Most of our customers are machine builders. They keep asking for a six-axis robot arm they can drop into their own cells, mostly to lift castings off a pallet and load them into a machine. They need 60 kg including the gripper and 2.05 m of reach to the wrist centre. I expect 1,500 a year. Building the arm should cost us no more than €15,000, without the control cabinet.

The wrist has to hold 200 Nm in bend and in forearm roll, and 105 Nm about the tool. Speeds are 175°/s for the three main axes, 250°/s for the next two and 360°/s at the tool. The base must make a full turn, forearm roll and tool more than one turn each way, and the arm must also work behind itself without turning the base. It should return to a taught point within 0.2 mm. Keep it under 500 kg, on a floor patch of 800 × 700 mm (cable plugs apart), and low enough to go through a 2 m door with the forearm level. The tool face is ISO 9409-1-100-6-M8 and the floor anchors are M16. The cabinet supplies 400 V three-phase motor drives, 24 V and a serial link.

These cells are dirty: coolant mist, chips, 5 to 45 °C. When the power is cut the arm must stay where it is and still know its position afterwards. Somebody standing at the robot must be able to free one joint at a time if a person is trapped. And a fitter must be able to change any motor in the cell without taking the arm apart.

The designer's answer:

## What 60 kg at 2.05 m does to the joints

The worst static case is the arm stretched out level. 200 Nm at the wrist puts the load 200 / 589 N = 0.34 m beyond the wrist centre, so 2.22 m from the shoulder.

- **Shoulder:** the load gives 589 × 2.22 = 1,310 Nm. My mass estimates are 90 kg at 0.45 m, 75 kg at 0.9 m and 35 kg at about 1.7 m, which add some 1,640 Nm. Total: about 2,950 Nm.
- **Elbow:** 589 × 1.32 plus about 270 Nm for forearm and wrist, about 1,050 Nm.
- **Base:** no gravity load, only acceleration. The inertia is about 590 kg m², so 3,600 Nm reaches 175°/s (3.05 rad/s) in 0.5 s.

## Where the weight and the motors go

| Choice | Alternative | Why it loses |
|---|---|---|
| Elbow drive in the elbow | Parallel rod from the shoulder | The elbow needs 255° to work in front and behind; a rod locks at dead centre within 180° |
| No balancer | Spring or gas balancer | A reducer of 325 mm diameter already holds 2,950 Nm; a balancer adds cost and mass |
| Lower arm on one side | Fork | Its legs would straddle a housing about 350 mm wide. One side leaves only 170 kg × 9.81 × 0.157 m = 260 Nm of tipping to the elbow reducer's bearings, or 460 Nm with the load 0.34 m to the side; the maker must confirm that they take it |
| Wrist motors behind the elbow | Two motors in the wrist | 11 kg moved out by 1 m costs 110 of the shoulder's spare 190 Nm, and cables would have to cross the forearm roll |
| Hollow base reducer, motor beside it | Motor on the axis | Cables would loop outside through a full turn |

The links are 900 mm from shoulder to elbow and 960 mm to the wrist centre, with the forearm 175 mm above the elbow. Reach is 175 + 900 + √(960² + 175²) = 2,051 mm.

## Torque and speed, axis by axis

I take 80 % efficiency, and 95 % for the spur gears of axis 4.

| Axis | Needs, Nm | Motor through gearing, Nm | Reducer, Nm | Motor rpm at full speed |
|---|---|---|---|---|
| 1 | acceleration | 13 × 139 → 1,450 | 1,470 | 4,050 |
| 2 | 2,950 | 28 × 141 → 3,160 | 3,136 | 4,110 |
| 3 | 1,050 | 11 × 145 → 1,280 | 1,225 | 4,230 |
| 4 | 200 | 5.4 × 42 → 215 | spur gears | 1,750 |
| 5 | 200 | 5.4 × 102.6 → 440 | 245 | 4,320 |
| 6 | 105 | 5.4 × 73.8 → 320 | 122 | 4,550 |

The motors may run at 5,000 rpm. The last two speeds include what the other wrist axes add through the shared gearing.

## Forearm roll without a sixth reducer

Axis 4 needs only 200 Nm, so the cost aim decides for four spur gears: 102/17 × 119/17 = 42. At 600 Nm peak the last mesh carries 600 / 0.089 m = 6.7 kN over a 36 mm face, about 410 MPa at the tooth root, which case-hardened 16MnCr5 takes.

Play in that mesh would show at the tool. The layshaft's front bearing therefore sits in an eccentric bush. With motor 4 out, the fitter measures the play, turns the bush by its lever and clamps it, all through the motor's bore. A play of 0.02 mm at 89 mm radius is under one minute of arc.

The forearm turns on two taper roller bearings. Their cups sit in aluminium, which grows about 10 µm/m·K more than steel. An interference of 0.0007 of the diameter lasts through 70 K of warming at nominal sizes; the tolerances of cup and seat take part of that and must be set for the hottest run.

## Two drives through one tube

A 25 mm tube and a 12 mm rod inside it carry axes 5 and 6 to the wrist. Mitre pairs turn the drives out to the cheeks, where spur gears, and for axis 6 another mitre pair, lead to small cycloidal reducers. No cable passes the elbow housing, so roll and tool turn ±400°. The price is coupling: the controller must correct motors 5 and 6 when axes 4 and 5 move.

The forearm tube is thinnest near the wrist, 92 mm outside and about 74 mm inside. There 450 Nm / 44,000 mm³ gives 10 MPa at rest.

## A full turn with a hard stop

A fixed stop would cost the base its full turn. A 38 mm pin under the frame therefore pushes a loose dog against one of two lugs, which leaves 2° beyond ±180° at each end. The pin is S355, so in a crash it bends before its socket breaks. The drive's peak is 3,600 / 0.206 = 17.5 kN; the dog's slant raises it to about 19 kN, or 350 MPa at the socket. That is right at yield. A hit at full speed brings ½ × 590 × 3.05² = 2.7 kJ, and motor 1's rotor and the centre gear about 0.2 kJ more, so before release pin, socket, dog and lugs must be sized anew to stop that, and tested with 60 kg.

Polyurethane blocks end axes 2 and 3. They cushion a slow overrun only. At 175°/s the stretched arm brings ½ × 480 × 3.05² = 2.2 kJ to the shoulder's, and its motor's rotor, 5 kg and 104 mm across at 4,110 rpm, another 0.6 kJ. Before release the blocks and lugs of both axes must therefore be enlarged for full speed and tested with 60 kg; whether they find room, above all at the frame's neck, and what travel they leave is still to be checked.

## Pieces, materials, processes

| Pieces | Material | Process | What it asks of the shape |
|---|---|---|---|
| Base, frame, lower arm, tilt housing | ductile iron | sand cast, milled | openings for cores, 3 mm stock on most faces |
| Arm housing, gear cover, forearm, wrist housing and covers | aluminium A356 | sand cast, milled | about 9 mm walls in the housings |
| Rear cover | ABS | injection moulded | draft, 3.5 mm wall |
| Flat covers | aluminium 5052 | laser cut | flat, taps and fits drilled afterwards |
| Gears | 16MnCr5 | hobbed or milled, case-hardened, spur flanks honed, mitre pairs lapped | ground seats |
| Spindle, trunnion, sleeve | C45 | turned, ground | hardened seal tracks on spindle and trunnion |
| Drive shafts | 42CrMo4 | sawn, milled, ground | drive squares within their own diameter |
| Gaskets | NBR, foam | die cut | flat |

At 1,500 a year sand patterns pay. Die-casting tools for pieces this large would not, and weldments would need more labour per robot. Iron stays below the elbow, where it is cheap and stiff; beyond it every kilogram loads the shoulder, so the castings there are aluminium, except the small tilt housing.

Hardening distorts the teeth, and the play figures hold only with finished flanks. The spur gears are therefore honed afterwards, and each mitre pair is lapped together and stays a pair.

Motors, five reducers with main bearings, bearings, seals and sockets are bought. Each motor has a brake that closes without power, a resolver and its own shaft seal.

## Cables and electronics

The wires rise loose through a 58 mm sleeve in the base axis, so each twists by itself. Those for the upper arm run on inside the lower arm and loop round the elbow. A board in the base reads the resolvers and keeps counting turns on a lithium cell. A second board has six buttons, one for each brake, each under its own well in a rubber pad.

With the cabinet dead the buttons would be dead too. Each robot must therefore come with a fused 24 V battery pack of 2 Ah and its charger, which aren't in the model yet. With the cabinet's main switch off, the pack's plug goes into the power socket in place of the cabinet's and feeds only the buttons' supply, contacts 29 and 31. The largest brake draws 1 A, so a full pack can hold it open for up to 2 / 1 = 2 hours. The rescue instructions have the pack kept on its charger, near the robot but outside the arm's reach.

## Building it and getting back in

The base takes the frame with reducer 1, then reducer 2, motors 1 and 2 and the lower arm. The upper arm is built on a bench and hoisted on. The harness goes in with its plugs and the gland plates of motors 1 and 2 on it; the other glands are split and close round it.

Motor 3 is the awkward one. With the arm propped and the oil drained, a long key reaches its front screws from behind; the motor backs 60 mm out of mesh and leaves to the rear.

## Check against the brief

| Target | Verdict |
|---|---|
| 60 kg, 2.05 m | reach met, 2,051 mm; 60 kg not yet shown: shoulder margin only about 6 % on estimated masses, so the links must be weighed, and lightened if they come out heavier, and motor 2's 28 Nm confirmed at 45 °C |
| 200 / 200 / 105 Nm | met: 215 / 245 / 122 Nm; in holding, friction helps, so axis 4 has at least 5.4 × 42 = 227 Nm |
| Speeds | motors at most 4,550 of 5,000 rpm, but torque at speed isn't shown: lifting the stretched arm at 175°/s takes 2,950 × 3.05 / 0.8 = 11 kW from motor 2, rated 5.9 kW, and the elbow's 1,050 Nm likewise 4 kW from motor 3, rated 2.3 kW, so their short-time curves must be checked, and motor 1's for its 3,600 Nm |
| Full turn; roll and tool past one turn | met: ±180°, ±400° |
| Work behind itself | met; wrist 785 mm behind the base axis with the lower arm upright |
| 0.2 mm repeatability | to be tested |
| Under 500 kg | met, 435 kg |
| 800 × 700 mm | met, 695 × 600 mm |
| 2 m door | met, 1,743 mm |
| Tool face, M16 anchors, 400 V, 24 V, serial link | met; the six anchors see up to about 9.5 kN each from the shoulder's peak of 7,800 Nm alone |
| Mist, chips, 5 to 45 °C | covers and joints have seals; to be tested |
| Holds and remembers position without power | brakes and cell provided; the brakes' torque must still be specified, for motor 2 above 2,950 / 141 = 21 Nm; to be tested |
| Free one joint by hand | met by calculation while the cabinet gives 24 V; with the cabinet dead, only once the battery pack is added; before release all six must be tried that way. Nothing balances the arm, so the rescue instructions have a hoist hold it before brake 2 or 3 is opened, and the tool before brake 4, 5 or 6 |
| Motor change in the cell | met; the arm must be propped for motors 2 and 3 and the tool for motors 4 to 6, and most motors need their oil drained first |
| €15,000 | not costed; spur gears, iron castings and laser-cut covers serve it, but quotes for all pieces and the assembly hours must be added up before release |

Weak spots I can't accept: the stop pin has no margin at the drive's peak, and no end stop of axes 1 to 3 is yet fit for full speed. The model still has the undersized stops on all three axes. Weak spots I accept: the dampers must be replaced after a crash. The layshaft bearings have a static safety of only 1.6 at peak.

design.py (build123d, millimetres) builds the pieces and their assembly, and ends with product, the parts list, where each made piece names the folder of its shop programs. Its other words: bodies: what moves as one, the first standing still; joins: how the copies of a body hold; joints: a tree, each at 0 in the pose drawn; stops: copies that meet at the end of a range; couples: gears, screws, belts and cables; followers: pushed along until they touch; order: each copy with the way it comes from, and how far; show: about six seconds of the product at work; stands: false if it is held, hung or bolted down; mounted: what a wall, door or bench holds; pushed: stays until it is moved on; part_of: the larger machine; yearly: how many are made in a year; spec: the ratings, loads, sizes and flows of such a product; drives: what moves each axis; tools: tool points with their payload; harnesses: wires and cables with their ends, holds and runs, cut to length. Part 1 of 6:

FILE: design.py
"""Six-axis industrial robot, 60 kg at 2.05 m.

Each link has its own frame: x forward, y to the robot's left, z up with the lower arm upright and the forearm level.
Outlines are lists of corners (u, v) or (u, v, radius); turned sections are (radius, height).
"""

import math
from bisect import bisect
from collections import namedtuple
from functools import cache
from itertools import accumulate

from build123d import *


# ---- Axes
SHOULDER_X, SHOULDER_Z, ARM_LENGTH, TUBE_Z, FOREARM_LENGTH, FLANGE_X = 175, 495, 900, 175, 960, 135
POSE = (9.5, -39.5, 35, -3, -3, -2)
RANGES = ((-180, 180), (-90, 150), (-180, 75), (-400, 400), (-125, 120), (-400, 400))
OVERRUN = 2  # degrees past a range at which the stop meets

# ---- Fits and standard parts
STOCK, LEAD_IN, END_FLOAT, SHIM = 3, 0.8, 0.3, 1
GASKET_SHEET, GASKET, SOFT_SHEET, SOFT, FOAM_SHEET, FOAM = 0.6, 0.5, 2, 1.6, 3, 2  # as cut and as squeezed
RING_GROOVE, RING_DEPTH, FACE_GROOVE, FACE_DEPTH = 4, 2.4, 2.7, 1.5  # for 3 mm O-rings on a pilot and 2 mm ones in a face
RING_LEAD, SEAL_LEAD = {"lead": 1.2, "slope": 30}, (5.5, 25)  # mouth of a bore that an O-ring enters; cone that enters a lip seal (ISO 6194): less diameter, degrees
WIDE_SLIP, SLIP, SNUG, TIGHT = 0.06, 0.04, 0.01, 0.03  # play of large and small pilots; interference of bearings and hubs
WARM_GRIP = 0.0007  # interference of a steel ring in light alloy, per mm of diameter; it lasts through 70 K of warming
PLUG_FACE, PLUG_STOCK, DOWEL = 20, 1.5, (8, 20)
DIAMOND_LAND, DIAMOND_WAIST = 1.5, 5.5  # beside a pilot or a round dowel stands a relieved pin, which only clocks the piece
MARK_D, MARK_DEPTH = 6, 6  # each axis has a notch and a notch or hole that a gauge pin lines up at zero
PITCH = {3: 0.5, 4: 0.7, 5: 0.8, 6: 1, 8: 1.25, 10: 1.5, 12: 1.75, 16: 2, 20: 2.5}
FINE, DRILL_POINT = 1.5, 140  # pitch of glands and oil plugs; angle of the drills
CLEAR = {3: 3.4, 4: 4.5, 5: 5.5, 6: 6.6, 8: 9, 10: 11, 12: 13.5, 16: 18.5}
CAP_HEAD = {3: (5.5, 2.5), 4: (7, 3), 5: (8.5, 4), 6: (10, 5), 8: (13, 6), 10: (16, 8), 12: (18, 10), 16: (24, 14)}  # ISO 4762: head, key
KEY_DEPTH = {3: (1.8, 1.4), 4: (2.5, 1.8), 5: (3, 2.3), 8: (4, 3.3)}  # DIN 6885: in the shaft, in the hub
Ring = namedtuple("Ring", "bore outside width")
Bolts = namedtuple("Bolts", "size count circle start", defaults=(0,))
Key = namedtuple("Key", "width length shaft z")

# ---- Base
SKIRT_Z, BASE_TOP, BASE_SEAT, HUB_UNDER = 10, 152, 146, 120
BASE_DRUM = [(0, SKIRT_Z), (256, SKIRT_Z), (254, 102, 8), (231, 128, 8), (217, 128, 3), (213, 121, 3), (138, 141, 4), (134, BASE_TOP, 3), (0, BASE_TOP)]
BASE_ROOM = [(0, 0), (246, 0), (244, 90, 8), (230, 103, 8), (208, 104, 8), (125, 125, 8), (100, HUB_UNDER - STOCK, 5), (32, HUB_UNDER - STOCK, 10), (32, 170), (0, 170)]
RIB, RIB_COUNT, RIB_WIDTH, RIB_BOSS_R, RIB_BOSS_D = [(130, 136), (130, 150), (150, 150, 10), (224, 126), (224, 116)], 24, 14, 146, 24
FOOT_ANGLES, FOOT_TOP, FOOT_HALF, FOOT_BACK, GUSSET = (0, 120, 240), 42, 66, 212, 15
FOOT_SIDE = [(FOOT_BACK - 11, -STOCK), (316, -STOCK), (314, FOOT_TOP, 4), (296, FOOT_TOP, 4), (236, 127, 8), (FOOT_BACK - 11, 127)]
FOOT_PLAN = [(190, -FOOT_HALF), (302, -FOOT_HALF, 8), (320, -48), (320, 48), (302, FOOT_HALF, 8), (190, FOOT_HALF)]
FLOOR_BOLT_X, FLOOR_BOLT_Y, FLOOR_BOLT_Z = 274, 26, 40
BOX_HALF, BOX_BACK, BOX_TOP, BOX_FRONT_R, BOX_WALL = 165, -350, 170, 233, 10
BOX_SIDE = [(-150, SKIRT_Z), (-150, 100), (-194, BOX_TOP + STOCK, 3), (BOX_BACK, BOX_TOP + STOCK), (BOX_BACK, 32, 5), (-292, 32, 5), (-290, SKIRT_Z)]
BOX_ROOM = [(-150, 0), (-150, 80), (-200, 158, 5), (BOX_BACK + 12, 158, 5), (BOX_BACK + 12, 42, 5), (-282, 42, 8), (-280, 0)]
HATCH_X, HATCH = -294, (82, 284)
PORT_X, PORT_Z, PORT, CONNECTOR_PLATE, CONNECTOR_SHEET = BOX_BACK - 1, 94, (250, 72), (296, 104), 4.76
BASE_COVER_SHEET, BASE_COVER_FRONT, BASE_COVER_BACK = 6.35, -196, -368
BASE_COVER_SCREWS = [(x, s * y) for x, y in ((-343, 150), (-343, 50), (-212, 150), (-240, 50)) for s in (1, -1)]
CONNECTOR_SCREWS = [*((y, PORT_Z + s * 45) for y in range(-136, 137, 68) for s in (1, -1)), *((s * 136, PORT_Z) for s in (1, -1))]
# A cast floor closes the base. The bottom plate lies on a milled rim that runs round inside the feet, over an O-ring; its screws are blind, outside the ring.
BOTTOM_Z, BOTTOM_SHEET, BOTTOM_FLOOR, BOTTOM_SIDES, BOTTOM_CORNER = SKIRT_Z - 1, 4.76, 6, (197, 232), 50  # sides: from the axis, at the feet and between them
BOTTOM_RIM, BOTTOM_SCREW_IN, BOTTOM_GROOVE_IN, BOTTOM_SCREW_ROWS, SCREW_BOSS = 20, 7, 13, ((-108, 0, 108), (-44, 44)), (13, 19)
EXTRA_STOP_R, EXTRA_STOP_ANGLES = 204, (97.5, 262.5)
RIB_HOLE_AT, BOX_LUG_X, BOX_LUG = (*polar(186, 112.5), 132), -316, (36, 4, 9)  # lug: length, reach, height
TRUNK_POST_X, TRUNK_POST_Z, TRUNK_POST, BASE_EARTH_Y = -185, 88, (26, 108), -45
GUIDE_R, GUIDE_HOLE = 240, (16, 24)  # for the foundation's two guide pins
DRAIN_R, DRAIN_Z, DRAIN_END, DRAIN_D = 84, 135, 198, 8
# The stop pin is of soft steel: elastic under the drive's peak torque (17.5 kN), it bends in a crash at 34 to 59 kN, and its socket bears 69 kN.
# To change it, axis 1 is turned until it hangs over the well behind the right rear foot; with its set screw out, it drops clear and leaves outward.
PIN_R, PIN_ANGLE, PIN_D, PIN_BOTTOM, PIN_SEAT = 206, -8, 38, 155, 258
PIN_SOCKET, PIN_BOSS, PIN_COLUMN, PIN_GROOVE, PIN_SCREW, PIN_SCREW_Z = 70, 58, 72, (32, 9), (8, 20), 300
PIN_WELL_R, PIN_WELL_Z, PIN_WELL_WIDTH, PIN_WELL_WALL = PIN_R - PIN_D / 2 - 4, PIN_BOTTOM - PIN_SOCKET - 7, 76, 12
DOG_R, DOG_Z, DOG_LENGTH, DOG_WIDTH, DOG_SHEET, DOG_PIVOT, DOG_PIVOT_SUNK = 127, BASE_TOP, 78, 22, 15.88, 10, 9
DOG_BLOCK, DOG_BLOCK_HALF = [(152, 126), (184, 122), (183, 168, 2), (153, 168, 2)], 78  # its two ends are the lugs that back the dog

# ---- Main reducers, made to order: z runs from the output face toward the motor
Reducer = namedtuple("Reducer", "output_d output_bolts case_d case_z flange_d flange_z seat_z pilot_z rear_d length case_bolts bore ratio")
REDUCER_1 = Reducer(190, Bolts(12, 12, 150, 15), 228, 10, 272, 44, 66, 86, 206, 94.5, Bolts(12, 12, 250, 20), 84, 33.6)
REDUCER_2 = Reducer(245, Bolts(12, 18, 200, 0), 284, 12, 325, 32, 60, 80, 264, 125, Bolts(12, 16, 304, 11), 42, 141)
REDUCER_3 = Reducer(160, Bolts(10, 12, 124, 15), 186, 9, 221, 29, 49, 76, 184, 80, Bolts(10, 12, 204, 15), 32, 145)
SLEEVE, SLEEVE_FLANGE, SLEEVE_TOP, SLEEVE_SEAL = Ring(58, 70, 0), (92, 4), 271, Ring(70, 85, 8)

# ---- Motors: z runs from the flange face toward the tail
Motor = namedtuple("Motor", "side corner bolts pilot flange length box shaft nose bore screw")
MOTOR_1 = Motor(130, 26, Bolts(8, 4, 145, 45), 110, 14, 182, 52, 32, 30, 20, 8)
MOTOR_2 = Motor(176, 42, Bolts(12, 4, 200, 45), 130, 22, 208, 74, 42, 40, 26, 8)
MOTOR_3 = Motor(130, 26, Bolts(8, 4, 145, 45), 110, 16, 174, 0, 32, 12, 20, 8)
WRIST_MOTOR = Motor(100, 10, Bolts(6, 4, 115, 45), 72, 12, 186, 0, 25, 25, 14, 6)
MOTOR_WALL, STATOR_Z, END_TURNS, ROTOR_SHARE, AIR_GAP = 6, 8, 10, 0.64, 1  # share: of the stator's diameter
PILOT_HEIGHT, SHANK_LENGTH, SHANK_FLAT, GLAND_PITCH, LID_SHEET = 5, 30, 1.5, 34, 4.76
SHAFT_SEAL = (5, 4, 1)  # a lip seal in each motor's pilot keeps the gear oil from its bearing, winding and brake: height, width, wall
SHANK_THREAD, DRAW_GRIP = 16, 58  # depth of the thread in a motor's shaft; length under the head of the draw screws of axes 1 to 3
GLAND_PLATE, GLAND_WINDOW, GLAND_PLATE_SCREWS, GLAND_Z = (88, 32), (58, 22), [(-37, 0), (37, 0)], 22  # the plugs of motors 1 and 2 pass the window
MOTOR_SOCKET, MOTOR_2_SOCKET, BRAKE_SOCKET, BRAKE_SOCKET_Z = (24, 16), (34, 16), (10, 10), 38
MESH_SHIFT = 0.5  # play of the pilots of motors 1, 4, 5 and 6, which are slid into mesh before their screws are tightened
LID_2_START, LID_2_END, LID_2_WALL, LID_2_SCREW, LID_2_SOCKET = 248, 308, 8, (87.5, 30, 270), 166
LID_2_DIMPLE, MOTOR_2_HOLES = (-63, 0), [(s * 36, 230) for s in (1, -1)]
LID_2 = [(u, v, 7) for u, v in ((88, -41), (88, 41), (41, 88), (-41, 88), (-88, 41), (-88, -41), (-41, -88), (41, -88))]

# ---- Gears
Gear = namedtuple("Gear", "module teeth width thinning", defaults=(0.01,))  # thinning: its share of the play; a mesh that is set gets 0.02 at its tightest place
CENTRE_GEAR, PINION_1 = Gear(2, 91, 14), Gear(2, 22, 16)
PINION_4, LAY_WHEEL, LAY_PINION, TUBE_WHEEL = Gear(1, 17, 23), Gear(1, 102, 20), Gear(1.5, 17, 42), Gear(1.5, 119, 36)
SHAFT_GEAR = Gear(1.5, 44, 12)
# The wrist's spur gears run on fixed centres with 0.09 of play a mesh; behind the reducers that is a third of a minute of arc.
WRIST_PINION, WRIST_IDLER, WRIST_WHEEL = (Gear(1.25, teeth, width, 0.045) for teeth, width in ((40, 10), (64, 11), (72, 10)))
SMALL_MITRE, LARGE_MITRE, MITRE_ADDENDUM, MITRE_DEDENDUM = Gear(2, 18, 7), Gear(2, 27, 7), 0.75, 1
MITRE_BACKLASH = 0.06  # the play of a lapped, shimmed mitre pair


def centres(a, b):
    return a.module * (a.teeth + b.teeth) / 2


def warm_seat(bearing):
    return round(bearing.outside * (1 - WARM_GRIP), 2)


def polar(radius, angle, about=(0, 0)):
    return about[0] + radius * math.cos(math.radians(angle)), about[1] + radius * math.sin(math.radians(angle))


# ---- Frame
TABLE_R, TABLE_BOTTOM, TABLE_CEILING, TABLE_TOP, MARK_1_ANGLE = 148, 170, 261, 282, 82.5
MOTOR_1_ANGLE, MOTOR_1_Z, CENTRE_GEAR_Z = 155, 322, 242
MOTOR_1_AT = polar(centres(CENTRE_GEAR, PINION_1), MOTOR_1_ANGLE)
DRUM_R, DRUM_RIGHT, DRUM_FACE, DRUM_FLOOR, MOTOR_2_Y = 174, -112, 44, 16, 52
DRUM = [(0, DRUM_RIGHT), (DRUM_R - 2, DRUM_RIGHT), (DRUM_R + 2, 33, 9), (160, 33, 3), (157, 25, 3), (146, 25, 4), (133, DRUM_FACE, 6), (0, DRUM_FACE)]
NECK = [(178, 56, 142, -46, 46, 2.6), (228, 46, 192, -92, 66, 3), (288, 44, 248, -109, 54, 4), (348, 44, 292, -110, 30, 5), (425, 44, 326, -108, 18, 5)]  # z, x0, x1, y0, y1, fullness
NECK_WALL, DRUM_NOTCHES = 15, (8, 96)
EYE, EYE_HOLE, EYE_HALF = [(70, 560), (70, 652), (-32, 652, 24), (-36, 572, 10), (10, 540)], [(22, 592, 11), (22, 636, 11), (-14, 636, 11), (-14, 592, 11)], 9
SYNC_PAD, MARK_2_R = [(96, 640), (104, 675, 6), (182, 684, 6), (200, 660)], 188
EYE_BOSS = (-16, 30, 572)
TURRET, TURRET_Z, TURRET_SPIGOT, TURRET_COLLAR, TURRET_ROOF, TRUNK_GLAND = Ring(56, 64, 88), 286, (72, 13), (78, 4), 10, 40
BRIDGE_POSTS, BRIDGE_Z, BRIDGE_SHEET = [(-12, -50), (12, 50)], TURRET_Z + TURRET_COLLAR[1], 4.76
FRAME_CLAMP_AT = (-112, -128)
DRUM_PLUGS = [(114, 108), (114, 266)]  # radius and angle
TABLE_PLUGS_AT = [(up, (-24, s * TABLE_R, 250)) for up, s in (("+Y", 1), ("-Y", -1))]  # filler and level of axis 1

# ---- Lower arm: rows are place along the arm, half width, inner side, outer side, fullness, widest line
ARM_ROWS = [(-160, 168, 80, 198, 4.5, 136), (20, 168, 80, 204, 4.5, 136), (130, 158, 82, 230, 3.8, 146), (270, 134, 86, 266, 3, 168), (440, 109, 102, 282, 3, 194),
            (590, 96, 117, 284, 3, 205), (720, 95, 119, 274, 3.2, 200), (815, 101, 122, 254, 3.8, 188), (888, 108, 124, 238, 4.2, 178), (1008, 108, 124, 234, 4.2, 178)]
ARM_WALL, ARM_REST_Y, ARM_ACCESSORY = 10, -89, [(s * 16, 292) for s in (1, -1)]
Hub = namedtuple("Hub", "z face seat inside cover_y opening cover_d cover_bolts relief")
SHOULDER_HUB = Hub(0, -116, -122, -142, -208, 226, 262, Bolts(5, 6, 244), 258)
ELBOW_HUB = Hub(ARM_LENGTH, -152, -157, -177, -238, 148, 182, Bolts(5, 6, 166), 202)
Damper = namedtuple("Damper", "radius angle length width height")
SHOULDER_DAMPER, ELBOW_DAMPER = Damper(222, 17, 62, 54, 44), Damper(160, 25, 46, 44, 32)
HUB_COVER_SHEET, HUB_DISH, ARM_EARTH_AT = 4.76, 84, (-62, SHOULDER_HUB.inside, -36)
OUTLET_AT, OUTLET_LEAN, OUTLET, OUTLET_BORE, OUTLET_SCREW = (0, -300, 700), 32, (112, 44), (70, 26), 46
Cap = namedtuple("Cap", "at normal length width corner")
FRONT_CAP, SIDE_CAP = Cap((129, -182, 318), (1, 0, 0.16), 62, 58, 8), Cap((10, -103, 474), (0, 1, 0.11), 84, 44, 21)
NECK_CAP = Cap((276, -18, 321), (4, 0, -3), SIDE_CAP.width, SIDE_CAP.length, SIDE_CAP.corner)  # a second side cap, on the frame

# ---- Arm housing, gear cover and rear cover: sections are (y, z)
BARREL_R, BARREL_RIGHT, BARREL_LEFT, MOTOR_3_Y = 120, -149, -61, -62
SEAM_X, MOTOR_X, GEAR_FLOOR, JOINT_X, FRONT_X, NOSE_X, HOUSING_WALL = -52, -13, 14, 92, 84, 232, 9
SEAM = [(-58, -118, 12), (120, -104, 60), (200, -84, 24), (200, 140, 12), (171, 165, 6), (171, 290, 16), (126, 331, 20), (-65, 331, 30), (-112, 280, 30), (-112, 112, 12), (-58, 112, 6)]
COVER_ROWS = {SEAM_X: SEAM,
              -170: [(-55, -108, 12), (114, -96, 60), (185, -76, 26), (185, 110, 12), (168, 132, 6), (168, 290, 18), (124, 328, 22), (-62, 328, 30), (-107, 279, 30), (-107, 115, 14), (-55, 115, 6)],
              -260: [(-53, -84, 14), (112, -74, 60), (181, -56, 28), (181, 90, 14), (166, 110, 6), (166, 288, 20), (122, 324, 24), (-57, 324, 30), (-98, 278, 30), (-98, 117, 18), (-53, 117, 6)],
              -316: [(-51, -50, 24), (110, -43, 60), (179, -30, 30), (179, 76, 24), (164, 96, 6), (164, 286, 24), (121, 319, 26), (-54, 319, 30), (-93, 277, 30), (-93, 119, 20), (-51, 119, 6)]}
COVER_BACK, COVER_WALL, COVER_EAR, CREASE_Z = -332, 3.5, 4, 92
COVER_FILLET = 2  # inside
EAR_WAYS = {(178, 186): 180, (166, 305): 228, (-92, 313): 317, (30, 338): 270, (40, -117): 95}  # each ear's screw, and the direction from it to the wall
COVER_EARS, COVER_SUNK = list(EAR_WAYS), [(192, 98), (192, -48), (-104, 140)]
COVER_SLEEVE, COVER_COLLAR, EAR_RIB_V, EAR_RIB_HEIGHT = Ring(CLEAR[5], 8, COVER_EAR + FOAM), 12, 7.7, 22
BARREL_STRIP, BARREL_STRIP_SQUEEZE = (96, 110), 0.6  # radii of the strip that seals the cover's notch against the barrel
GEAR_CASE = [(-111, 110, 26), (-16, 57, 40), (50, 57, 40), (170, 172, 14), (170, 284, 16), (122, 324, 20), (-63, 324, 30), (-111, 272, 30)]
GEAR_FRONT = [(-104, 120, 36), (-20, 70, 40), (30, 70, 40), (160, 180, 14), (160, 270, 16), (116, 300, 20), (-56, 300, 30), (-104, 256, 30)]
GEAR_FRONT_X, GEAR_SCREW_X, GEAR_ROOM_BOTTOM = 160, 108, 81
GEAR_SCREWS = [(-98, 258), (-98, 122), (-52, 311), (55, 311), (153, 281), (157, 184), (108, 130), (28, 69)]
GEAR_DOWELS = [(0, 314), (134, 154)]
MOTOR_CASE = [(-66, -118, 4), (120, -103, 60), (199, -83, 24), (199, 96, 20), (-66, 96, 4)]
MOTOR_ROOM = [(-70, -73), (74, -73, 20), (74, 73, 24), (-70, 73)]  # (x, z)
# Motor 3 comes out with the arm in place. A long 6 mm key slides in from the rear through the 8 mm over or under it, drops into a front flute and is turned
# in the 78 mm behind its tail; the screws leave by that room too. The motor then backs out of mesh and leaves to the rear.
MOTOR_3_DRAW = 60
ENTRY_AT, ENTRY, ENTRY_HEIGHT, ENTRY_WINDOW, ENTRY_DIMPLE = (98, -8), (150, 78), 31, (122, 72, 56), (-6, 19)
ENTRY_SCREWS = [(ENTRY_AT[0] + u, ENTRY_AT[1] + s * 33) for u in (-40, 69) for s in (1, -1)]
FRONT_PADS, SIDE_HOLES, SIDE_Y = [(92, 44), (128, 54)], [(-38, 203), (-38, 283)], SEAM[4][0]
BRACKET_X, BRACKET_SHEET, BRACKET_SCREWS = 200, 6.35, [(-46, 66), (-6, 48)]
BRACKET = [(-114, 6, 5), (4, 30, 5), (6, 58, 5), (-104, 98, 5), (-114, 96, 5)]
BRACKET_CLAMP_AT, BRACKET_CLAMP_LEAN = (-86, 50), 28

# ---- Drive of axes 4, 5 and 6 in the arm housing
TUBE_AT, LAY_ANGLE, MOTOR_4_ANGLE, MOTOR_5_ANGLE = (0, TUBE_Z), 20, 122, 132
LAY_AT = polar(centres(LAY_PINION, TUBE_WHEEL), LAY_ANGLE, TUBE_AT)
WRIST_MOTORS_AT = [polar(centres(PINION_4, LAY_WHEEL), MOTOR_4_ANGLE, LAY_AT), *(polar(centres(SHAFT_GEAR, SHAFT_GEAR), MOTOR_5_ANGLE + a, TUBE_AT) for a in (0, 180))]
REAR_GEARS_X, WHEEL_5_X, SPINDLE_X, TUBE_WHEEL_X, REAR_ROLLER_X, FRONT_ROLLER_X, SPINDLE_FLANGE_X = 20, 34, 50, 68, 96, 180, 224
TUBE_TEETH_X, WHEEL_5_BEARING_X, SPINDLE_SEAL_X, CLIP_BOSS, PRELOAD_RING = 52, 55, 230, (50, 4), Ring(80.1, 87, 12)
REAR_ROLLER, FRONT_ROLLER, TUBE_SEAL, LOCK_NUT = Ring(80, 110, 20), Ring(90, 125, 23), Ring(100, 130, 10), Ring(75, 98, 13)  # 32916, 32918, KM15
B6001, B6002, B6004, B6302, B6304 = Ring(12, 28, 8), Ring(15, 32, 9), Ring(20, 42, 12), Ring(15, 42, 13), Ring(20, 52, 15)
B6904, B6907, B6908, B6821 = Ring(20, 37, 9), Ring(35, 55, 10), Ring(40, 62, 12), Ring(105, 130, 13)
SPINDLE_FLANGE, SPINDLE_BOLTS = Ring(49, 150, 15), Bolts(8, 12, 128, 15)
MOTOR_FLANGE_D, MOTOR_FLANGE_Y, MOTOR_FLANGE_BOLTS = 182, -71, Bolts(6, 4, 162)  # smaller than the reducer's pilot, so that its O-ring passes the oil ports untouched
MOTOR_FLANGE_BORE_END = BARREL_LEFT + 2  # the bore runs out past the barrel's cast face, and leaves no fin
MOTOR_FLANGE_SPIGOT, CENTRING = (151, 4), (0.03, 0.02)  # play of the ground spigot in the reducer's case and of the motor's pilot: the input gear runs within 0.025
# The layshaft's front bearing, beside the last mesh, sits in an eccentric bush whose lever ends opposite the bore of motor 4. With the case shut and that motor out,
# the fitter reads the play on the lay wheel's rim, swings the lever and clamps it, all through the bore. The full swing moves the mesh by 0.06 each way.
BUSH, BUSH_THROW, BUSH_SWING, BUSH_BOLTS, SETTING_BORE = Ring(46, 72, B6304.width + 2), 0.25, 20, Bolts(4, 2, 62, 90), 58
LEVER_SHEET, LEVER_SLOT_R, LEVER_HOLE_R, LEVER_END, LEVER_WASHER = 2.66, 66, 76, 82, Ring(6.4, 12, 1.6)
BUSH_X, BUSH_AT, LEVER_ANGLE = JOINT_X + BUSH.width, polar(BUSH_THROW, LAY_ANGLE - 90, LAY_AT), LAY_ANGLE - MOTOR_4_ANGLE
LEVER_SCREW_AT = polar(LEVER_SLOT_R, MOTOR_4_ANGLE, BUSH_AT)
# The layshaft's rear bearing stands in a boss, so that the screw hole of motor 4 behind it is blind and dry; its inner ring bears on the wheel through a shim
LAY_BOSS, LAY_SHIM, LAY_BEARING_X = (56, 4), Ring(B6302.bore + 0.1, 22, SHIM), REAR_GEARS_X - SHIM - B6302.width
DRIVE_TUBE, DRIVE_ROD, STEADY_BUSH, STEADY_DEPTH = Ring(17.4, 25, 730), Ring(0, 12, 790), Ring(12.02, 18.03, 20), 150  # the bush is sold as 18 r7, for an 18 H7 bore
PLIER_WINDOW = (22, 8)  # a wheel that hides its bearing's circlip has two windows, through which pliers set it
TUBE_SEAT, ROD_SEAT = 39, 29  # only these lengths at the front are press fits
# The drive shafts end in a cone and a ground square within their own diameter, which pass the lip seals and find their wheels.
Square = namedtuple("Square", "across corner length tip cone")
TUBE_SQUARE, ROD_SQUARE, SQUARE_RUN_OUT = Square(22, 5, 26.5, 21, 5), Square(10, 1.5, 25.5, 9, 4), 9.5
SPINDLE_SEAL, WRIST_SEAL, ROD_SEAL = Ring(25, 52, 7), Ring(25, 62, 7), Ring(12, 19, 3)  # they part the oil of axis 4 from the wrist's, and keep the forearm dry

# ---- Forearm: (radius, x from axis 3)
FOREARM_BACK, FOREARM_COLLAR, FOREARM_FRONT, FOREARM_SPIGOT = 234, 666, 698, (70, 5)
FOREARM = [(99, FOREARM_BACK - STOCK), (99, 246, 10), (90, 264, 40), (77, 318, 20), (75, 321, 4), (68, 358, 30), (55, 384, 40), (49.5, 505, 400), (46, 640, 20), (52, FOREARM_COLLAR - 6), (52, FOREARM_COLLAR), (72, FOREARM_COLLAR, 4), (72, FOREARM_FRONT + 8)]
FOREARM_CORE = [(26, FOREARM_FRONT + 8), (26, 680, 8), (37, 650, 20), (40, 505, 400), (45, 380, 40), (58, 352, 30), (72, 290, 14), (48, 266, 8), (48, FOREARM_BACK - STOCK)]
WRIST_BOLTS, MARK_4_R = Bolts(8, 8, 123, 22.5), 100

# ---- Wrist: the origin is the wrist centre
WRIST_BACK = FOREARM_FRONT - FOREARM_LENGTH
WRIST_ROWS = [(WRIST_BACK - STOCK, 72, 72, 2), (-222, 73, 73, 2.1), (-150, 76, 77, 2.8), (-80, 76, 80, 3.6), (-10, 76, 84, 4)]  # x, half width, half height, fullness
CHEEK_R, CHEEK_TAIL_R, FORK_Y, CHEEK_Y, TILT_R, NOSE_D = 86, 46, 56, 78, 72, 106
IDLER_X = -centres(WRIST_IDLER, WRIST_WHEEL)
CROSS_X = IDLER_X - centres(WRIST_PINION, WRIST_IDLER)
DOME = [(0, 0), (CHEEK_R - 1, 0), (80, 20, 30), (66, 34, 4), (64, 34, 1), (42, 52, 5), (0, 52)]
DOME_ROOM, WRIST_COVER_HEIGHT, WRIST_SCREW_Z = [(0, -5), (68, -5), (67, 18, 10), (38, 45, 5), (0, 45)], 21, 12.5
WRIST_COVER_SCREWS = [(x, s * z) for x, z in (polar(77.5, 55), (-62, 62), (-120, 47), (-176, 27)) for s in (1, -1)]
TAIL_PAD_X, TAIL_PAD, TAIL_PAD_TOP, TAIL_PAD_PITCH = -124, (18, 50), 27, 32
MITRE_NOSE, MITRE_BACK, OUTER_BEARING, SPUR_HUB_Y, SPUR_Y, MITRE_SLEEVE_END = 13, 32, 60, 77, 82, 84  # from the apex of a mitre pair
Clip = namedtuple("Clip", "groove edge width slot")  # DIN 471 and 472: diameters of groove and free edge, widths of ring and groove
SHAFT_CLIPS = {15: Clip(14.3, 18.7, 1, 1.1), 20: Clip(19, 23.5, 1.2, 1.3), 35: Clip(33, 40.8, 1.5, 1.6), 40: Clip(37.5, 46, 1.75, 1.85)}
BORE_CLIPS = {32: Clip(33.7, 27.3, 1.2, 1.3), 37: Clip(39, 32, 1.5, 1.6), 42: Clip(44.5, 36, 1.75, 1.85), 55: Clip(58, 48, 2, 2.15), 62: Clip(65, 55, 2, 2.15)}
CLIPS = SHAFT_CLIPS | BORE_CLIPS
CLIP_Y = OUTER_BEARING + B6004.width
MESH_SHIM, MESH_SHIM_BORES = 0.5, {42: 30, 62: 50}  # a shim pack at each end of a mitre gear's bearings sets its mesh
BORE_CLIP_Y = CLIP_Y + MESH_SHIM
HUB_D, BEARING_SPACER = 25, Ring(40.1, 46, OUTER_BEARING - MITRE_BACK - B6908.width)
MITRE_KEY, SPUR_KEY, LAY_KEY, TUBE_KEY, SPINDLE_KEY = Key(4, 16, 12, 22.5), Key(5, 12, 16, 84.5), Key(5, 16, 17, 30), Key(3, 20, 25, DRIVE_TUBE.width - 19), Key(8, 22, 80, 82)
REDUCER_5 = Reducer(80, Bolts(8, 8, 62, 22.5), 113, 5, 138, 40, 46, 47, 100, 48, Bolts(5, 12, 126, 15), 20, 57)
REDUCER_6 = Reducer(60, Bolts(6, 10, 46, 18), 80, 4, 107, 9, 19, 40, 76, 52, Bolts(5, 10, 96, 18), 16, 41)
REDUCER_5_Y, REDUCER_6_X, TILT_WALL_Y, ECCENTRIC_6 = 30, 115, 22, Ring(12, 25.9, 7.8)
OUTPUT_CAP = Ring(REDUCER_6.bore - 2, REDUCER_6.bore + TIGHT, 5)  # DIN 443, closes the bore of reducer 6 behind the tool flange
TILT_NOSE = [(0, 0), (NOSE_D / 2, 0), (NOSE_D / 2, 84, 6), (59, 95, 6), (59, 119 + STOCK), (0, 119 + STOCK)]
TILT_FRONT, TRUNNION_SPIGOT, TRUNNION_RING, TRUNNION_BOLTS = 119, 78, 93, Bolts(4, 8, 86, 22.5)
GEAR_SIDE_SEAL, SUPPORT_SEAL, FLANGE_SEAL = Ring(113, 128, 7), Ring(105, 122, 7), Ring(85, 108, 6)  # sizes made to order
FLANGE_D, FLANGE_THICK, FLANGE_RECESS, FLANGE_HOLES, FLANGE_DOWEL = 125, 14, (63, 12), Bolts(8, 6, 100), 8  # ISO 9409-1-100-6-M8
MARK_6_AT = polar(61, 210)

# ---- Electrics
BOARD, BOARD_SHEET, BOARD_HOLES, SPACER = (74, 130), 1.6, [(u, v) for u in (-32, 32) for v in (-60, 60)], 16
BRAKE_BOARD_AT, MEASURING_BOARD_AT = (HATCH_X, 68), (HATCH_X, -68)
CELL_AT, CELL_HOLDER_PITCH = (0, 52), 17
PAD_AT, PAD, PAD_HEIGHT, BUTTON_HOLE, BUTTON_SKIN = (-286, 52), (58, 70), 6, 15, 1
BUTTONS = [(u, v) for u in (-10, 10) for v in (-20, 0, 20)]
EARTH_SCREWS, RING_TERMINAL = [(-34, PORT_Z + 24), (-58, PORT_Z + 24), (-46, PORT_Z - 4)], 0.8
POWER_SOCKET_Y, SIGNAL_SOCKET_Y, POWER_CUTOUT, POWER_SCREWS = 45, -80, (112, 36), [(u, v) for u in (-65, 65) for v in (-16, 16)]  # size 24B
TRUNK_D, BRANCH_D, SIGNAL_BRANCH_D, POWER_D, SIGNAL_D, BRANCH_PITCH = 26, 15, 12, {1: 9.5, 2: 13}, 7.4, 36
CLAMP_FOOT, CLAMP_EXTRA = 5.5, 14  # a clamp under its bore, and its height with the cover plate, less the bore


# ======== Sketches and features

WAYS = {"+X": (1, 0, 0), "-X": (-1, 0, 0), "+Y": (0, 1, 0), "-Y": (0, -1, 0), "+Z": (0, 0, 1), "-Z": (0, 0, -1)}
CUT, KEEP = Mode.SUBTRACT, Mode.INTERSECT


def facing(up, at=(0, 0, 0)):
    """The plane through a point that looks along a named axis or a vector."""
    normal = Vector(WAYS.get(up, up)).normalized()
    across = Vector(0, 1, 0) if abs(normal.X) > 0.9 else Vector(1, 0, 0)
    return Plane(at, across - normal * across.dot(normal), normal)


def circle_of(bolts):
    return [polar(bolts.circle / 2, bolts.start + 360 * k / bolts.count) for k in range(bolts.count)]


def spread(up, at, points):
    """Points of a face, in the piece's coordinates."""
    return [tuple(facing(up, at).from_local_coords(p)) for p in points]


def oblong(length, width, radius=0, at=(0, 0)):
    return [(at[0] + u * length / 2, at[1] + v * width / 2, radius) for u, v in ((-1, -1), (1, -1), (1, 1), (-1, 1))]


def octagon(side, corner, radius=3):
    a, b = side / 2, side / 2 - corner
    return [(u, v, radius) for u, v in ((a, -b), (a, b), (b, a), (-b, a), (-a, b), (-a, -b), (-b, -a), (b, -a))]


def corners_of(points):
    """Each corner with its radius and the directions to its two neighbours."""
    spots = [Vector(*p[:2]) for p in points]
    for k, spot in enumerate(spots):
        yield spot, (*points[k], 0)[2], (spots[k - 1] - spot).normalized(), (spots[(k + 1) % len(spots)] - spot).normalized()


def inset(points, wall):
    """An anticlockwise outline, moved in by a wall."""
    moved = []
    for spot, radius, back, on in corners_of(points):
        a, b = Vector(back.Y, -back.X), Vector(-on.Y, on.X)
        spot += (a + b) * (wall / (1 + a.dot(b)))
        moved.append((spot.X, spot.Y, max(radius - math.copysign(1, on.cross(back).Z) * wall, 2)))
    return moved


def outline(points, plane=Plane.XY):
    """The sketch of an outline with rounded corners."""
    edges, ends = [], []
    for spot, radius, back, on in corners_of(points):
        half = math.radians(back.get_angle(on)) / 2
        reach = radius / math.tan(half)
        ends.append((spot + back * reach, spot + (back + on).normalized() * (radius / math.sin(half) - radius) if radius else None, spot + on * reach))
    for (start, crown, end), following in zip(ends, ends[1:] + ends[:1]):
        if crown is not None:
            edges.append(Edge.make_three_point_arc(start, crown, end))
        edges.append(Edge.make_line(end, following[0]))
    return plane * Face(Wire(edges))


def prism(axis, shape, start, end, mode=Mode.ADD):
    """Extrudes an outline or a sketch along X (drawn in y, z), Y (x, z) or Z (x, y)."""
    plane = {"X": Plane.YZ.offset(start), "Y": Plane.XZ.offset(-start), "Z": Plane.XY.offset(start)}[axis]
    extrude(outline(shape, plane) if isinstance(shape, list) else plane * shape, end - start, dir=WAYS["+" + axis], mode=mode)


def turned(section, plane=Plane.XY, mode=Mode.ADD):
    """Revolves a section about the normal of a plane."""
    revolve(outline(section, Plane(plane.origin, plane.x_dir, -plane.y_dir)), Axis(plane.origin, plane.z_dir), mode=mode)


def rounds(axis, points, d, start, end, mode=Mode.ADD):
    """Round bosses or plain holes along an axis."""
    with BuildSketch() as circles:
        with Locations(*points):
            Circle(d / 2)
    prism(axis, circles.sketch, start, end, mode)


def stepped(outside, bore=(), edge=0.5, nose=None):
    """The section of a turned piece from its steps (diameter, from, to), with outer corners chamfered but for the lips of circlip grooves and the steps between two fits.

    nose: the lip seal that a step enters with a cone, and the z of the cone's tip.
    """
    grooves = [(clip.groove, clip.slot) for clip in CLIPS.values()]
    inner = [(d / 2, z) for d, *ends in bore for z in ends] or [(0, outside[0][1]), (0, outside[-1][2])]
    section, lips = [], [z for d, *ends in (*outside, *bore) if (d, round(ends[1] - ends[0], 2)) in grooves for z in ends]
    lips += [a[2] for a, b in zip(outside, outside[1:]) if abs(a[0] - b[0]) < edge]
    for spot, _, back, on in corners_of([(d / 2, z) for d, *ends in outside for z in ends] + inner[::-1]):
        broken = spot.X > 0 and on.cross(back).Z > 0 and spot.Y not in lips
        if nose and spot.Y == nose[1] and 2 * spot.X >= nose[0].bore:
            tip, sense = (nose[0].bore - SEAL_LEAD[0]) / 2, round(back.Y + on.Y)
            section += [(tip, spot.Y), (spot.X, spot.Y + sense * (spot.X - tip) / math.tan(math.radians(SEAL_LEAD[1])))][::sense]
        else:
            section += [(p.X, p.Y) for p in ((spot + back * edge, spot + on * edge) if broken else (spot,))]
    return section


def evenly(rows, count):
    """Rows at even steps, on curves that pass through the given ones and never overshoot them."""
    steps = [math.hypot(b[0] - a[0], max(abs(v - u) for u, v in zip(a[1:], b[1:]))) for a, b in zip(rows, rows[1:])]
    rates = [[(v - u) / h for u, v in zip(a, b)] for a, b, h in zip(rows, rows[1:], steps)]
    slopes = [rates[0], *([2 * p * q / (p + q) if p * q > 0 else 0 for p, q in zip(a, b)] for a, b in zip(rates, rates[1:])), rates[-1]]
    out = []
    for i in range(count):
        s, k = i * sum(steps) / (count - 1), 0
        while k < len(steps) - 1 and s > steps[k]:
            s, k = s - steps[k], k + 1
        t, h = s / steps[k], steps[k]
        out.append([(1 + 2 * t) * (1 - t) ** 2 * a + t * (1 - t) ** 2 * h * p + t * t * (3 - 2 * t) * b + t * t * (t - 1) * h * q
                    for a, b, p, q in zip(rows[k], rows[k + 1], slopes[k], slopes[k + 1])])
    return out


def full_section(x, y0, y1, z0, z1, fullness, mid):
    """A section across X, widest at height mid; fullness 2 is an ellipse and 6 nearly square."""
    y, half, edges = (y0 + y1) / 2, (y1 - y0) / 2, []
    turns = [k * math.pi / 200 for k in range(201)]
    for high in (z1 - mid, z0 - mid):
        fine = [(x, y + half * math.copysign(abs(math.cos(t)) ** (2 / fullness), math.cos(t)), mid + high * round(math.sin(t), 9) ** (2 / fullness)) for t in turns]
        run = [0, *accumulate(math.dist(a, b) for a, b in zip(fine, fine[1:]))]
        spots = [(bisect(run, run[-1] * k / 12) - 1, run[-1] * k / 12) for k in range(1, 12)]
        between = [Vector(fine[i]) + (Vector(fine[i + 1]) - fine[i]) * ((s - run[i]) / (run[i + 1] - run[i])) for i, s in spots]
        ways = [Vector(0, 0, math.copysign(run[-1] / 12, way * high)) for way in (1, -1)]
        edges.append(Edge.make_spline([Vector(fine[0]), *between, Vector(fine[-1])], ways, parameters=list(range(13)), scale=False))
    return Wire(edges)


def barrel_end(row, depth):
    """Rows that close a link's end as a barrel about z."""
    x, y0, y1, z0, z1, fullness, mid = row
    return [(x + depth * (1 - math.sqrt(1 - f * f)), y0 * f, y1 * f, z0, z1, fullness, mid) for f in (0.12, 0.2, 0.3, 0.4, 0.5, 0.6, 0.7, 0.8, 0.87, 0.93, 0.97, 0.99, 1)]


def sculpted(rows, plane=Plane.XY, count=14):
    """A smooth body lofted through rows (x, y0, y1, z0, z1, fullness, widest line)."""
    return Solid.make_loft([plane * full_section(*row) for row in evenly(rows, count)])


# Machined features. up: the way that the face looks; at: the middle of each floor, or the mouth of each hole.
Seat = namedtuple("Seat", "name up at d height cored lead island slope", defaults=(0, 0, 0, 45))
Land = namedtuple("Land", "name up at shape height pocket", defaults=(False,))
Groove = namedtuple("Groove", "name up at d height bore")
Band = namedtuple("Band", "name up at shape width height")
Drilled = namedtuple("Drilled", "name up at d depth reamed sunk", defaults=(False, 0))
Tapped = namedtuple("Tapped", "name up at d depth pitch drilled", defaults=(0, 0))


def tap_drill(hole):
    """Pitch, drill diameter and drilled depth of a tapped hole."""
    pitch = hole.pitch or PITCH[hole.d]
    return pitch, round(hole.d - pitch + 0.01, 1), hole.drilled or hole.depth + 2.5 * pitch


def point_of(d):
    return d / 2 / math.tan(math.radians(DRILL_POINT / 2))


def section_of(cut):
    r = cut.d / 2
    if isinstance(cut, Tapped):
        _, drill, deep = tap_drill(cut)
        return [(0, 1), (r, 1), (r, -cut.depth), (drill / 2, -cut.depth), (drill / 2, -deep), (0, -deep - point_of(drill))]
    if isinstance(cut, Drilled):
        mouth = [(cut.sunk / 2, 1), (cut.sunk / 2, 0), (r, r - cut.sunk / 2)] if cut.sunk else [(r, 1)]
        return [(0, 1), *mouth, (r, -cut.depth), (0, -cut.depth - point_of(cut.d))]
    lead, island = (cut.lead, cut.island / 2) if isinstance(cut, Seat) else (0, 0)
    return [(island, 0), (r, 0), *([(r, cut.height - lead / math.tan(math.radians(cut.slope)))] if lead else []), (r + lead, cut.height), (island, cut.height)]


def machine(cuts):
    """Cuts a list of machined features into the part that is being built."""
    for cut in cuts:
        with BuildPart(mode=Mode.PRIVATE) as cutter:
            if isinstance(cut, Land):
                prism("Z", cut.shape, 0, cut.height)
            elif isinstance(cut, Band):
                prism("Z", cut.shape, 0, cut.height)
                prism("Z", inset(cut.shape, cut.width), 0, cut.height, CUT)
            else:
                turned(section_of(cut))
        add([facing(cut.up, at).location * cutter.part for at in cut.at], mode=CUT)


def plug_boss(up, at):
    turned([(0, -14), (14, -14), (13, PLUG_STOCK, 1), (0, PLUG_STOCK)], facing(up, at))


def dimple(up, at, d, depth):
    turned([(0, -depth), (0.4 * d, -depth), (d / 2, 1), (0, 1)], facing(up, at), CUT)


def oil_port(up, at, depth, drilled=0):
    """The spot face and the thread for an oil plug."""
    return [Seat("oil plug face", up, [at], PLUG_FACE, STOCK), Tapped("oil plug", up, [at], 12, depth, FINE, drilled)]


def zero_mark(axis, up, mouth, depth=MARK_DEPTH, stock=0):
    return Seat(f"zero mark of axis {axis}", up, [tuple(Vector(mouth) - Vector(WAYS[up]) * depth)], MARK_D, depth + stock)


def dowel_hole(up, at, tight):
    return Drilled("dowels", up, at, DOWEL[0] + (-2 * SNUG if tight else SLIP / 2), DOWEL[1] / 2 + 2, reamed=True)


# ======== Base

def spun(point, angle):
    return tuple(Vector(*point).rotate(Axis.Z, angle))[:2]


FLOOR_BOLTS = [spun((FLOOR_BOLT_X, s * FLOOR_BOLT_Y), a) for a in FOOT_ANGLES for s in (1, -1)]
BOTTOM = [(*spun((BOTTOM_SIDES[0], s * (2 * BOTTOM_SIDES[1] - BOTTOM_SIDES[0]) / math.sqrt(3)), a), BOTTOM_CORNER) for a in FOOT_ANGLES for s in (-1, 1)]
BOTTOM_SCREWS = [spun((side - BOTTOM_SCREW_IN, v), a + turn) for a in FOOT_ANGLES for side, row, turn in zip(BOTTOM_SIDES, BOTTOM_SCREW_ROWS, (0, 60)) for v in row]
BOTTOM_RING = inset(BOTTOM, BOTTOM_GROOVE_IN + RING_GROOVE / 2)
CONNECTOR_PAD = inset(oblong(*CONNECTOR_PLATE, 6, (0, PORT_Z)), -1)
EXTRA_STOPS = [(*polar(EXTRA_STOP_R, a), 134) for a in EXTRA_STOP_ANGLES]
TRUNK_SCREWS = [(TRUNK_POST_X, s * 22) for s in (1, -1)]
DOG_ANGLE = 180 + PIN_ANGLE
DOG_AT = polar(DOG_R, DOG_ANGLE)
PIN_AT_END = Vector(*polar(PIN_R, OVERRUN, (-DOG_R, 0)))
DOG_SWING = math.degrees(math.atan2(PIN_AT_END.Y, PIN_AT_END.X) + math.asin((PIN_D + DOG_WIDTH) / 2 / PIN_AT_END.length))
DOG_APEX = (-DOG_WIDTH / 2 / math.sin(math.radians(DOG_SWING)), 0)
DOG_FAN = [(*spun(p, DOG_ANGLE), 10) for p in (DOG_APEX, polar(105, -DOG_SWING, DOG_APEX), polar(105, DOG_SWING, DOG_APEX))]
DRAIN_PORT, BASE_DOWEL, DRAIN_AT = (0, -DRAIN_R), (0, DRAIN_R), ("-Y", (0, -DRAIN_END, DRAIN_Z))


def level(points, z):
    return [(x, y, z) for x, y in points]


def across(x, points):
    return [(x, y, z) for y, z in points]

@cache
def base_casting():
    with BuildPart() as rib:
        prism("Y", RIB, -RIB_WIDTH / 2, RIB_WIDTH / 2)
        turned([(0, 134), (RIB_BOSS_D / 2 + 1, 134), (RIB_BOSS_D / 2, BASE_TOP + 1, 3), (0, BASE_TOP + 1)], facing("+Z", (RIB_BOSS_R, 0, 0)))
    with BuildPart() as foot:
        prism("Y", FOOT_SIDE, -FOOT_HALF, FOOT_HALF)
        prism("Z", FOOT_PLAN, -STOCK, BASE_TOP, KEEP)
    with BuildPart() as bolt_pocket:
        prism("Z", oblong(200, 2 * (FOOT_HALF - GUSSET), 14, (FOOT_BACK + 100, 0)), FOOT_TOP, BASE_TOP)
        fillet(bolt_pocket.edges().group_by(Axis.Z)[0], 4)
    with BuildPart() as box:
        prism("Y", BOX_SIDE, -BOX_HALF, BOX_HALF)
        prism("Z", oblong(-2 * BOX_BACK, 2 * BOX_HALF, 14), 0, 2 * BOX_TOP, KEEP)
        prism("Z", oblong(BOX_LUG[0], 2 * (BOX_HALF + BOX_LUG[1]), 3, (BOX_LUG_X, 0)), BOX_TOP - BOX_LUG[2], BOX_TOP + STOCK)
        rounds("Z", [(0, 0)], 2 * BOX_FRONT_R, 0, 2 * BOX_TOP, CUT)
    with BuildPart() as room:
        prism("Y", BOX_ROOM, BOX_WALL - BOX_HALF, BOX_HALF - BOX_WALL)
        rounds("Z", [(0, 0)], 2 * (BOX_FRONT_R + BOX_WALL), 0, 2 * BOX_TOP, CUT)
        turned(BASE_ROOM)
        prism("Z", oblong(*HATCH, 8, (HATCH_X, 0)), BOX_TOP - 20, BOX_TOP + 20)
        prism("X", oblong(*PORT, 10, (0, PORT_Z)), BOX_BACK - 10, BOX_BACK + 20)
        prism("Z", oblong(*TRUNK_POST, 8, (TRUNK_POST_X, 0)), TRUNK_POST_Z - STOCK, BASE_TOP, CUT)
        prism("Z", oblong(-2 * BOX_BACK, -2 * BOX_BACK), 0, SKIRT_Z + BOTTOM_FLOOR, CUT)
        rounds("Z", BOTTOM_SCREWS, SCREW_BOSS[0], BOTTOM_Z, BOTTOM_Z + SCREW_BOSS[1], CUT)
        rounds("Z", BASE_COVER_SCREWS, SCREW_BOSS[0], BOX_TOP - SCREW_BOSS[1], BOX_TOP, CUT)
        rounds("X", CONNECTOR_SCREWS, SCREW_BOSS[0] + 3, PORT_X, PORT_X + SCREW_BOSS[1], CUT)
    with BuildPart() as well_wall:
        start = PIN_WELL_R - PIN_WELL_WALL
        prism("Z", oblong(200, PIN_WELL_WIDTH + 2 * PIN_WELL_WALL, 14 + PIN_WELL_WALL, (start + 100, 0)), PIN_WELL_Z - PIN_WELL_WALL, HUB_UNDER)
        prism("Z", oblong(2 * FOOT_BACK - 2, 2 * FOOT_HALF), 0, BASE_TOP, KEEP)
    with BuildPart() as well:
        prism("Z", oblong(60, PIN_WELL_WIDTH, 14, (PIN_WELL_R + 30, 0)), PIN_WELL_Z, BASE_TOP)
        fillet(well.edges().group_by(Axis.Z)[0], 4)
    with BuildPart() as dog_block:
        turned(DOG_BLOCK)
        prism("Z", [spun(p[:2], DOG_ANGLE) for p in oblong(PIN_R, 2 * DOG_BLOCK_HALF, at=(PIN_R / 2, 0))], 0, BOX_TOP, KEEP)
    with BuildPart() as casting:
        turned(BASE_DRUM)
        with PolarLocations(0, RIB_COUNT, 180 / RIB_COUNT):
            add(rib.part)
        rounds("Z", [DOG_AT], 32, HUB_UNDER - 2, DOG_Z + 2)
        add(dog_block.part)
        rounds("Z", [at[:2] for at in EXTRA_STOPS], 30, HUB_UNDER, EXTRA_STOPS[0][2])
        add(box.part)
        prism("X", CONNECTOR_PAD, PORT_X - STOCK, BOX_BACK)
        prism("Z", BOTTOM, BOTTOM_Z - STOCK, SKIRT_Z)
        add(room.part, mode=CUT)
        prism("Z", inset(BOTTOM, BOTTOM_RIM), 0, SKIRT_Z + BOTTOM_FLOOR, CUT)
        rounds("Z", [DOG_AT], 28, HUB_UNDER - STOCK, BASE_SEAT - 10)
        rounds("Y", [(0, DRAIN_Z)], PLUG_FACE + 6, -DRAIN_END - PLUG_STOCK, -DRAIN_R)
        rounds("Y", [(0, DRAIN_Z)], PLUG_FACE + 2, -FLOOR_BOLT_X, -DRAIN_END - PLUG_STOCK, CUT)  # gutter under the drain
        with PolarLocations(0, len(FOOT_ANGLES)):
            add(foot.part)
            add(bolt_pocket.part, mode=CUT)
        with Locations(Rot(0, 0, FOOT_ANGLES[2])):
            add(well_wall.part)
            add(well.part, mode=CUT)
    return casting.part


HUB_CLAMPS, FOOT_CLAMPS = circle_of(Bolts(6, 6, 108)), [polar(FLOOR_BOLT_X, a) for a in FOOT_ANGLES]
BASE_HOLES = [
    Drilled("holes for the fixture", "+Z", level(HUB_CLAMPS, BASE_TOP), CLEAR[6], BASE_TOP - HUB_UNDER + STOCK + 1),
    Drilled("holes for the fixture", "-Z", level(FOOT_CLAMPS, -STOCK), CLEAR[6], FOOT_TOP + STOCK + 1),
    Drilled("floor bolts", "-Z", level(FLOOR_BOLTS, -STOCK), CLEAR[16], FOOT_TOP + STOCK + 1),
]
BASE_CUTS = [
    Seat("foot", "-Z", level([polar(256, a) for a in FOOT_ANGLES], 0), 180, STOCK),
    Band("rim for the bottom plate", "-Z", [(0, 0, BOTTOM_Z)], inset(BOTTOM, -2), BOTTOM_RIM + 4, STOCK),
    Band("O-ring groove", "-Z", [(0, 0, BOTTOM_Z + RING_DEPTH)], inset(BOTTOM, BOTTOM_GROOVE_IN), RING_GROOVE, RING_DEPTH),
    Tapped("bottom plate", "-Z", level(BOTTOM_SCREWS, BOTTOM_Z), 5, 10),
    Land("connector face", "-X", [(PORT_X, 0, PORT_Z)], inset(oblong(*CONNECTOR_PLATE, 6), -4), STOCK),
    Tapped("connector plate", "-X", across(PORT_X, CONNECTOR_SCREWS), 5, 12),
    Seat("face under the reducer screws", "-Z", [(0, 0, HUB_UNDER)], 176, STOCK, cored=120, island=124),
    Land("clamp post", "-Z", [(TRUNK_POST_X, 0, TRUNK_POST_Z)], oblong(TRUNK_POST[0] + 8, TRUNK_POST[1] + 8, 10), STOCK),
    Tapped("trunk clamp", "-Z", level(TRUNK_SCREWS, TRUNK_POST_Z), 6, 14),
    Tapped("earth screw", "-Z", [(TRUNK_POST_X, BASE_EARTH_Y, TRUNK_POST_Z)], 4, 10),
    Seat("guide pins", "-Z", level([polar(GUIDE_R, a) for a in FOOT_ANGLES[1:]], GUIDE_HOLE[1]), *GUIDE_HOLE, lead=LEAD_IN),
    Seat("reducer pilot", "+Z", [(0, 0, BASE_SEAT)], REDUCER_1.output_d + WIDE_SLIP, BASE_TOP - BASE_SEAT, cored=60, lead=LEAD_IN),
    Seat("sleeve seat", "+Z", [(0, 0, BASE_SEAT - SLEEVE_FLANGE[1])], SLEEVE_FLANGE[0] + 0.2, SLEEVE_FLANGE[1], cored=60),
    Drilled("reducer screws", "+Z", level(circle_of(REDUCER_1.output_bolts), BASE_SEAT), CLEAR[12], BASE_SEAT - HUB_UNDER + 1),
    dowel_hole("+Z", [(*BASE_DOWEL, BASE_SEAT)], True),
    Seat("O-ring of the drain", "+Z", [(*DRAIN_PORT, BASE_SEAT - FACE_DEPTH)], DRAIN_D + 6, FACE_DEPTH),
    Drilled("drain", "+Z", [(*DRAIN_PORT, BASE_SEAT)], DRAIN_D, BASE_SEAT - DRAIN_Z + 2),
    *oil_port(*DRAIN_AT, 14, DRAIN_END - DRAIN_R + DRAIN_D / 2),
    zero_mark(1, "+Z", (*polar(TABLE_R, MARK_1_ANGLE), BASE_TOP + 1)),
    Seat("hole in a rib", "+Z", [RIB_HOLE_AT], MARK_D, 8),
    Land("cover face", "+Z", [(-270, 0, BOX_TOP)], oblong(180, 2 * BOX_HALF + 20, 10), STOCK),
    Seat("floor bolt faces", "+Z", level(FLOOR_BOLTS, FLOOR_BOLT_Z), 34, STOCK),
    Tapped("cover screws", "+Z", level(BASE_COVER_SCREWS, BOX_TOP), 5, 12),
    Seat("face for the stop dog", "+Z", [(*DOG_AT, DOG_Z)], 36, STOCK),
    Land("swing of the stop dog", "+Z", [(*DOG_AT, DOG_Z)], DOG_FAN, DOG_BLOCK[-1][1] - DOG_Z, pocket=True),
    Seat("pivot of the stop dog", "+Z", [(*DOG_AT, DOG_Z - DOG_PIVOT_SUNK)], DOG_PIVOT + SLIP, DOG_PIVOT_SUNK),
    Seat("faces for extra stops", "+Z", EXTRA_STOPS, 22, STOCK),
    Tapped("stop dog", "+Z", [(*DOG_AT, DOG_Z - DOG_PIVOT_SUNK)], 8, 15),
    Tapped("holes for extra stops", "+Z", EXTRA_STOPS, 12, 12.5, FINE),
]


@cache
def make_base():
    with BuildPart() as base:
        add(base_casting())
        machine(BASE_HOLES + BASE_CUTS)
    return base.part


# ======== Frame

SHOULDER = (SHOULDER_X, SHOULDER_Z)
PIN_AT = polar(PIN_R, PIN_ANGLE)
TABLE_SEAT = BASE_SEAT + REDUCER_1.seat_z
DRUM_SEAT = SHOULDER_HUB.seat + REDUCER_2.seat_z
MOTOR_2_PAD = [(SHOULDER_X + u, SHOULDER_Z + v, r) for u, v, r in octagon(MOTOR_2.side + 6, 16, 8)]
DAMPER_WAY_Y = SHOULDER_HUB.face + SHOULDER_DAMPER.height + 3


def on_shoulder(y):
    return SHOULDER_X, y, SHOULDER_Z


def swung(points, angle, about=(0, 0)):
    """An outline (x, z) turned about a crosswise axis, forward from upright."""
    return [(about[0] + spun(p[:2], -angle)[0], about[1] + spun(p[:2], -angle)[1], *p[2:]) for p in points]


def cap_hole(cap):
    return oblong(cap.width - 14, cap.length - 14, max(cap.corner - 7, 4))


def cap_seat(cap):
    return outline(oblong(cap.width + 4, cap.length + 4, cap.corner + 2), facing(cap.normal, cap.at))


def neck_body(wall):
    rows = [(z, x0 + wall, x1 - 1.3 * wall, y0 + wall, y1 - wall, n, (y0 + y1) / 2) for z, x0, x1, y0, y1, n in NECK]
    return sculpted(rows, Plane((0, 0, 0), (0, 0, 1), (0, 1, 0)))
